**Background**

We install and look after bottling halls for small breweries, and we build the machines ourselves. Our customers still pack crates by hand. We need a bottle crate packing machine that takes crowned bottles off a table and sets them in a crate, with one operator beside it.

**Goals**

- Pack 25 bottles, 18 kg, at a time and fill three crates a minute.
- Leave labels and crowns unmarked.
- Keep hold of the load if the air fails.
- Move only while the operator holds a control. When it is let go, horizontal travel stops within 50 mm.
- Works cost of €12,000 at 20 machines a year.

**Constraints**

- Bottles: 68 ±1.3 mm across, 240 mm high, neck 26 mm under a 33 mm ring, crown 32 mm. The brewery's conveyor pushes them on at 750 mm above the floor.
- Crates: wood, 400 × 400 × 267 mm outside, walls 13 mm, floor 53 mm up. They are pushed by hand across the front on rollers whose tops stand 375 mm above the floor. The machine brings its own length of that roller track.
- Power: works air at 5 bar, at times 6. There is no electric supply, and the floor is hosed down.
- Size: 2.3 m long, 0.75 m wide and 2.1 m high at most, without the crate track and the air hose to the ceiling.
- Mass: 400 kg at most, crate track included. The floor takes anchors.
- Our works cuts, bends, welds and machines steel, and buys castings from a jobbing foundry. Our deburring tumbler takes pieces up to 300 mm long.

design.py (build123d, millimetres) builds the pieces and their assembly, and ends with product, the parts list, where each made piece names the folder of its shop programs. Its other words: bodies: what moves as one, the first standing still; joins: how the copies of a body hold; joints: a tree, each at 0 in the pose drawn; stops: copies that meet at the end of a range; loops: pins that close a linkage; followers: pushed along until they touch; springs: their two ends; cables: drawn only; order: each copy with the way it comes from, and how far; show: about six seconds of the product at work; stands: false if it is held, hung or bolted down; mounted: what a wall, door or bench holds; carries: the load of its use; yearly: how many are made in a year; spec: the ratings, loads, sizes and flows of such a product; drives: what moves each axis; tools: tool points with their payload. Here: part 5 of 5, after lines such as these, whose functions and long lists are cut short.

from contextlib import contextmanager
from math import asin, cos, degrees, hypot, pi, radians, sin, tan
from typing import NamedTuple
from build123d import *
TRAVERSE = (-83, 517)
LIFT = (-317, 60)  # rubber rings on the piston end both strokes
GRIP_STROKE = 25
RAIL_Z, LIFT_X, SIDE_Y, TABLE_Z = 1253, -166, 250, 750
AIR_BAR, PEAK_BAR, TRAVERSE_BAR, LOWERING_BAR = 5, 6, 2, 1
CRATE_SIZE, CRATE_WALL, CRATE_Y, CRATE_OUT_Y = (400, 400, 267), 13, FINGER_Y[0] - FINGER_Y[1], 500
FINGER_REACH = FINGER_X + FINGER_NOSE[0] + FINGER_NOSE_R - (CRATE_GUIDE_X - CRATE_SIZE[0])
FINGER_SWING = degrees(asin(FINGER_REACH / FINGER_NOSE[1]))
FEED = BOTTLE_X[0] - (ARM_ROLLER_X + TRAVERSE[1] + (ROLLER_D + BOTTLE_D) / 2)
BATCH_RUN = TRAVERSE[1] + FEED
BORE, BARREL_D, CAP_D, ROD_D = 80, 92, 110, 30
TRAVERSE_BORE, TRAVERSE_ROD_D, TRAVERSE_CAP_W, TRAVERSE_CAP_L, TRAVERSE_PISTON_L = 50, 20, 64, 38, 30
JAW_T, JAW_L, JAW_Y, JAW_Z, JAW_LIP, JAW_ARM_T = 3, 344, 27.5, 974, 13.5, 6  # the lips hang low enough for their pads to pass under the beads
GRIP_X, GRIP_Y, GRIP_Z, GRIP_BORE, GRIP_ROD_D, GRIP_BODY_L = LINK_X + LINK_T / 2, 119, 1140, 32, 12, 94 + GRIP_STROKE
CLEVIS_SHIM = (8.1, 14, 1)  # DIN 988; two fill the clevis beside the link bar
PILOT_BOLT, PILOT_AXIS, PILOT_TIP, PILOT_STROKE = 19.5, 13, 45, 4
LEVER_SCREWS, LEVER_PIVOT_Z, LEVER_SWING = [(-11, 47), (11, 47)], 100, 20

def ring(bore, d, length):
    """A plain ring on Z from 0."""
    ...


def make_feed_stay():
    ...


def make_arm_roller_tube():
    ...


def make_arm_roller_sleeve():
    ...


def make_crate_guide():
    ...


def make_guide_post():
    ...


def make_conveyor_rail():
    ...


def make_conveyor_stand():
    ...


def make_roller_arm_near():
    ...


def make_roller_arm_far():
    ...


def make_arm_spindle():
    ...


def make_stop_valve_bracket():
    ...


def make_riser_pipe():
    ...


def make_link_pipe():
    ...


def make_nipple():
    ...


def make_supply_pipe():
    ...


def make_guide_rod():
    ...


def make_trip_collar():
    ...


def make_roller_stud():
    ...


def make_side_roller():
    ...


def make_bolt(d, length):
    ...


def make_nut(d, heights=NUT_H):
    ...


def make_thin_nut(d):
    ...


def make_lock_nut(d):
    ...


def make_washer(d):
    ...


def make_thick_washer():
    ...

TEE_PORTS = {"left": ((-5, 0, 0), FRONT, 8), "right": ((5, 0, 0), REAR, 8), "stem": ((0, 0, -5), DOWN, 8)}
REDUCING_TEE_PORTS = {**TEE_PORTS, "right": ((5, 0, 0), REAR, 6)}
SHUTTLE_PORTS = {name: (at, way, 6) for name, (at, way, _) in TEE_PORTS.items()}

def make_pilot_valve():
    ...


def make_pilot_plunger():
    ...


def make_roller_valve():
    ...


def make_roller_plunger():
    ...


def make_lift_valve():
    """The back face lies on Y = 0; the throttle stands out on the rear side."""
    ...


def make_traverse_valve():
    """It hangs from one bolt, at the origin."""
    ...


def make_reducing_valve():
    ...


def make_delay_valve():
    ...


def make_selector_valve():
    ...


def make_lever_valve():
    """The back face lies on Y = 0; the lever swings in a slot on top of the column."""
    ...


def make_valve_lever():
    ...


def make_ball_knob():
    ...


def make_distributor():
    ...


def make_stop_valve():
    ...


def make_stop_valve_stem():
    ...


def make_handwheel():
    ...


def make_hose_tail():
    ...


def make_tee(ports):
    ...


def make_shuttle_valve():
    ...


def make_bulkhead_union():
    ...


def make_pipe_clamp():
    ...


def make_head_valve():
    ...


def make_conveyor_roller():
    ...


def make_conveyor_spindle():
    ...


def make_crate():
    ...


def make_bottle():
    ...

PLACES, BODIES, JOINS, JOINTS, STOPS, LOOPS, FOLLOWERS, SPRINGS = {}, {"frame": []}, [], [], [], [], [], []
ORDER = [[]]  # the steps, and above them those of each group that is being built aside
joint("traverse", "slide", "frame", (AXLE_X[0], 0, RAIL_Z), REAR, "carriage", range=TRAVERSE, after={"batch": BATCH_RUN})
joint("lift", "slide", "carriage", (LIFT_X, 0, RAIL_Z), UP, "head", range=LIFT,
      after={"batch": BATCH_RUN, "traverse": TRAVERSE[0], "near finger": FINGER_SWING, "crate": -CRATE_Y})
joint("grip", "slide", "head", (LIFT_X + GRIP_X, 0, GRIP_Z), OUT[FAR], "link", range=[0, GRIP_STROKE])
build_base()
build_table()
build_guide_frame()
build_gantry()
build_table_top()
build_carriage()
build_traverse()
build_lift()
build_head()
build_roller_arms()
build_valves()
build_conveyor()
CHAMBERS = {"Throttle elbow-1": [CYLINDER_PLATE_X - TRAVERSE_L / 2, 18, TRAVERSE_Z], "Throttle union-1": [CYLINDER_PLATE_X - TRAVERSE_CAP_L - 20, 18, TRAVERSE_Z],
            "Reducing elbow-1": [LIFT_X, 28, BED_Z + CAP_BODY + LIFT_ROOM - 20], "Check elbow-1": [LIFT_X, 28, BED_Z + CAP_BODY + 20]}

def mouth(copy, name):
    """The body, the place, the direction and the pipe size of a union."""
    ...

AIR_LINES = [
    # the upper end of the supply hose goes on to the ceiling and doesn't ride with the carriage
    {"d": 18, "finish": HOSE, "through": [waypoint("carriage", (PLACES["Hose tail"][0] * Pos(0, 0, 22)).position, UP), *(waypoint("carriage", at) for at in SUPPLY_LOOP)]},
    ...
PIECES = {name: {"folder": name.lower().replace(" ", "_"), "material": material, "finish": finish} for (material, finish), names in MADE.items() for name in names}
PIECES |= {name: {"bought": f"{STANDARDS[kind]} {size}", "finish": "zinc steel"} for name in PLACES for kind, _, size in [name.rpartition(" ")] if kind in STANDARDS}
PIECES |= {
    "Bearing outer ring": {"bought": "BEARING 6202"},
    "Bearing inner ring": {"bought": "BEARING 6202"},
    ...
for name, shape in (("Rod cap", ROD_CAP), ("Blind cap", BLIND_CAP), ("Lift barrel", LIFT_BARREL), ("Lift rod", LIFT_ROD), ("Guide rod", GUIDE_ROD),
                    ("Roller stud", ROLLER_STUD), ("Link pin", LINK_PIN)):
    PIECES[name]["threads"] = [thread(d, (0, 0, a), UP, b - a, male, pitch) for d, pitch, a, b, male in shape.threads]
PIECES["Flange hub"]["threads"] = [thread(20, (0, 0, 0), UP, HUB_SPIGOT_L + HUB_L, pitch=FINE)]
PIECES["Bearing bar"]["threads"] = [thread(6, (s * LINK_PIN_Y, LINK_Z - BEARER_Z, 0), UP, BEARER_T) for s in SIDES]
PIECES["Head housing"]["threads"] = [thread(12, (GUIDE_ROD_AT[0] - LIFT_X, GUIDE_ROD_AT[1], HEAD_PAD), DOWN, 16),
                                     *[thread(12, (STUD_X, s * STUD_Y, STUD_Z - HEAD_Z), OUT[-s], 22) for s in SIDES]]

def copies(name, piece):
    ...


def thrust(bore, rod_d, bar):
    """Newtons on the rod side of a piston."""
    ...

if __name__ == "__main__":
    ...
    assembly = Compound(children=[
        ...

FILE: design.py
        *copies("Clevis shim", ring(*CLEVIS_SHIM)),  # Clevis shim
        *copies("Lock nut M8", make_lock_nut(8)),  # Lock nut M8
        *copies("Head valve", make_head_valve()),  # Head valve
        *copies("Roller stud", make_roller_stud()),  # Roller stud
        *copies("Side roller", make_side_roller()),  # Side roller
        *copies("Lock nut M10", make_lock_nut(10)),  # Lock nut M10
        *copies("Bolt M8x25", make_bolt(8, 25)),  # Bolt M8x25
        *copies("Guide rod", make_guide_rod()),  # Guide rod
        *copies("Trip collar", make_trip_collar()),  # Trip collar
        *copies("Roller arm near", make_roller_arm_near()),  # Roller arm near
        *copies("Arm roller tube", make_arm_roller_tube()),  # Arm roller tube
        *copies("Arm roller sleeve", make_arm_roller_sleeve()),  # Arm roller sleeve
        *copies("Arm spindle", make_arm_spindle()),  # Arm spindle
        *copies("Thin nut M12", make_thin_nut(12)),  # Thin nut M12
        *copies("Washer M12", make_washer(12)),  # Washer M12
        *copies("Nut M12", make_nut(12)),  # Nut M12
        *copies("Roller arm far", make_roller_arm_far()),  # Roller arm far
        *copies("Selector valve", make_selector_valve()),  # Selector valve
        *copies("Pilot valve", make_pilot_valve()),  # Pilot valve
        *copies("Pilot plunger", make_pilot_plunger()),  # Pilot plunger
        *copies("Roller valve", make_roller_valve()),  # Roller valve
        *copies("Roller plunger", make_roller_plunger()),  # Roller plunger
        *copies("Bolt M5x20", make_bolt(5, 20)),  # Bolt M5x20
        *copies("Feed stay", make_feed_stay()),  # Feed stay
        *copies("Thick washer", make_thick_washer()),  # Thick washer
        *copies("Bolt M5x16", make_bolt(5, 16)),  # Bolt M5x16
        *copies("Nut M5", make_nut(5)),  # Nut M5
        *copies("Bolt M5x10", make_bolt(5, 10)),  # Bolt M5x10
        *copies("Lift valve", make_lift_valve()),  # Lift valve
        *copies("Pipe clamp", make_pipe_clamp()),  # Pipe clamp
        *copies("Traverse valve", make_traverse_valve()),  # Traverse valve
        *copies("Reducing valve", make_reducing_valve()),  # Reducing valve
        *copies("Delay valve", make_delay_valve()),  # Delay valve
        *copies("Lever valve", make_lever_valve()),  # Lever valve
        *copies("Valve lever", make_valve_lever()),  # Valve lever
        *copies("Ball knob", make_ball_knob()),  # Ball knob
        *copies("Bolt M5x12", make_bolt(5, 12)),  # Bolt M5x12
        *copies("Distributor", make_distributor()),  # Distributor
        *copies("Stop valve", make_stop_valve()),  # Stop valve
        *copies("Stop valve stem", make_stop_valve_stem()),  # Stop valve stem
        *copies("Stop valve bracket", make_stop_valve_bracket()),  # Stop valve bracket
        *copies("Handwheel", make_handwheel()),  # Handwheel
        *copies("Supply pipe", make_supply_pipe()),  # Supply pipe
        *copies("Hose tail", make_hose_tail()),  # Hose tail
        *copies("Riser pipe", make_riser_pipe()),  # Riser pipe
        *copies("Tee", make_tee(TEE_PORTS)),  # Tee
        *copies("Reducing tee", make_tee(REDUCING_TEE_PORTS)),  # Reducing tee
        *copies("Pilot tee", make_tee(SHUTTLE_PORTS)),  # Pilot tee
        *copies("Link pipe", make_link_pipe()),  # Link pipe
        *copies("Nipple", make_nipple()),  # Nipple
        *copies("Shuttle valve", make_shuttle_valve()),  # Shuttle valve
        *copies("Bulkhead union", make_bulkhead_union()),  # Bulkhead union
        *copies("Conveyor spindle", make_conveyor_spindle()),  # Conveyor spindle
        *copies("Conveyor roller", make_conveyor_roller()),  # Conveyor roller
        *copies("Conveyor rail", make_conveyor_rail()),  # Conveyor rail
        *copies("Conveyor stand", make_conveyor_stand()),  # Conveyor stand
        *copies("Crate guide", make_crate_guide()),  # Crate guide
        *copies("Guide post", make_guide_post()),  # Guide post
        *copies("Crate", make_crate()),  # Crate
        *copies("Bottle", make_bottle()),  # Bottle
    ])

product = {
    "name": "Pneumatic bottle crate packer",
    "yearly": 20,
    "pieces": PIECES,
    "bodies": BODIES,
    "joins": JOINS,
    "joints": JOINTS,
    "stops": STOPS,
    "loops": LOOPS,
    "followers": FOLLOWERS,
    "springs": SPRINGS,
    "drives": [
        {"joint": "traverse", "by": ["Traverse rod-1", "Traverse barrel-1"], "rated": thrust(TRAVERSE_BORE, TRAVERSE_ROD_D, TRAVERSE_BAR),
         "peak": thrust(TRAVERSE_BORE, 0, TRAVERSE_BAR), "speed": 300},
        {"joint": "lift", "by": ["Lift barrel-1", "Lift rod-1"], "rated": thrust(BORE, ROD_D, AIR_BAR), "peak": thrust(BORE, ROD_D, PEAK_BAR), "speed": 250},
        {"joint": "grip", "by": ["Grip cylinder-1", "Grip rod-1"], "rated": thrust(GRIP_BORE, GRIP_ROD_D, AIR_BAR), "peak": thrust(GRIP_BORE, GRIP_ROD_D, PEAK_BAR), "speed": 100},
    ],
    "tools": [{"on": "Head housing-1", "at": [LIFT_X, 0, JAW_Z], "payload_kg": 18}],
    "cables": AIR_LINES,
    "order": ORDER[0],
    "show": [
        {"move": {"stop lever": -LEVER_SWING, "crate": FINGER_REACH, "near finger": FINGER_SWING}, "seconds": 0.2},
        {"move": {"traverse": TRAVERSE[1], "batch": TRAVERSE[1], "crate": -CRATE_Y}, "seconds": 1.8},
        {"move": {"stop lever": 0, "batch": BATCH_RUN, "queue": FEED}, "seconds": 0.6},
        {"move": {"stop lever": LEVER_SWING, "grip": GRIP_STROKE}, "seconds": 0.3},
        {"move": {"lift": LIFT[1]}, "seconds": 0.3},
        {"move": {"traverse": TRAVERSE[0]}, "seconds": 2},
        {"move": {"start button": PILOT_STROKE}, "seconds": 0.1},
        {"move": {"lift": LIFT[0]}, "seconds": 1.6},
        {"move": {"grip": 0}, "seconds": 0.3},
    ],
    "carries": [{"on": ["Head housing-1"], "newtons": 180}, {"on": ["Table plate-1"], "newtons": 400}],
    "stands": False,  # the carriage overhangs the legs, so they are anchored to the floor
    "mounted": ["Leg-1", "Leg-2", "Leg-3", "Leg-4", "Conveyor stand-1", "Conveyor stand-2"],
    "spec": {
        "grams": 345000,  # an estimate: 300 kg for the machine and 45 kg for its length of crate conveyor
        "loads": [{"in": "Lift barrel-1", "bar": PEAK_BAR}, {"in": "Traverse barrel-1", "bar": PEAK_BAR}],
        "flows": [{"of": "air", "bar": AIR_BAR, "bore": 5, "in": list(at - way * 4), "out": chamber} for elbow, chamber in CHAMBERS.items() for _, at, way, _ in [mouth(elbow, "pipe")]],
    },
}
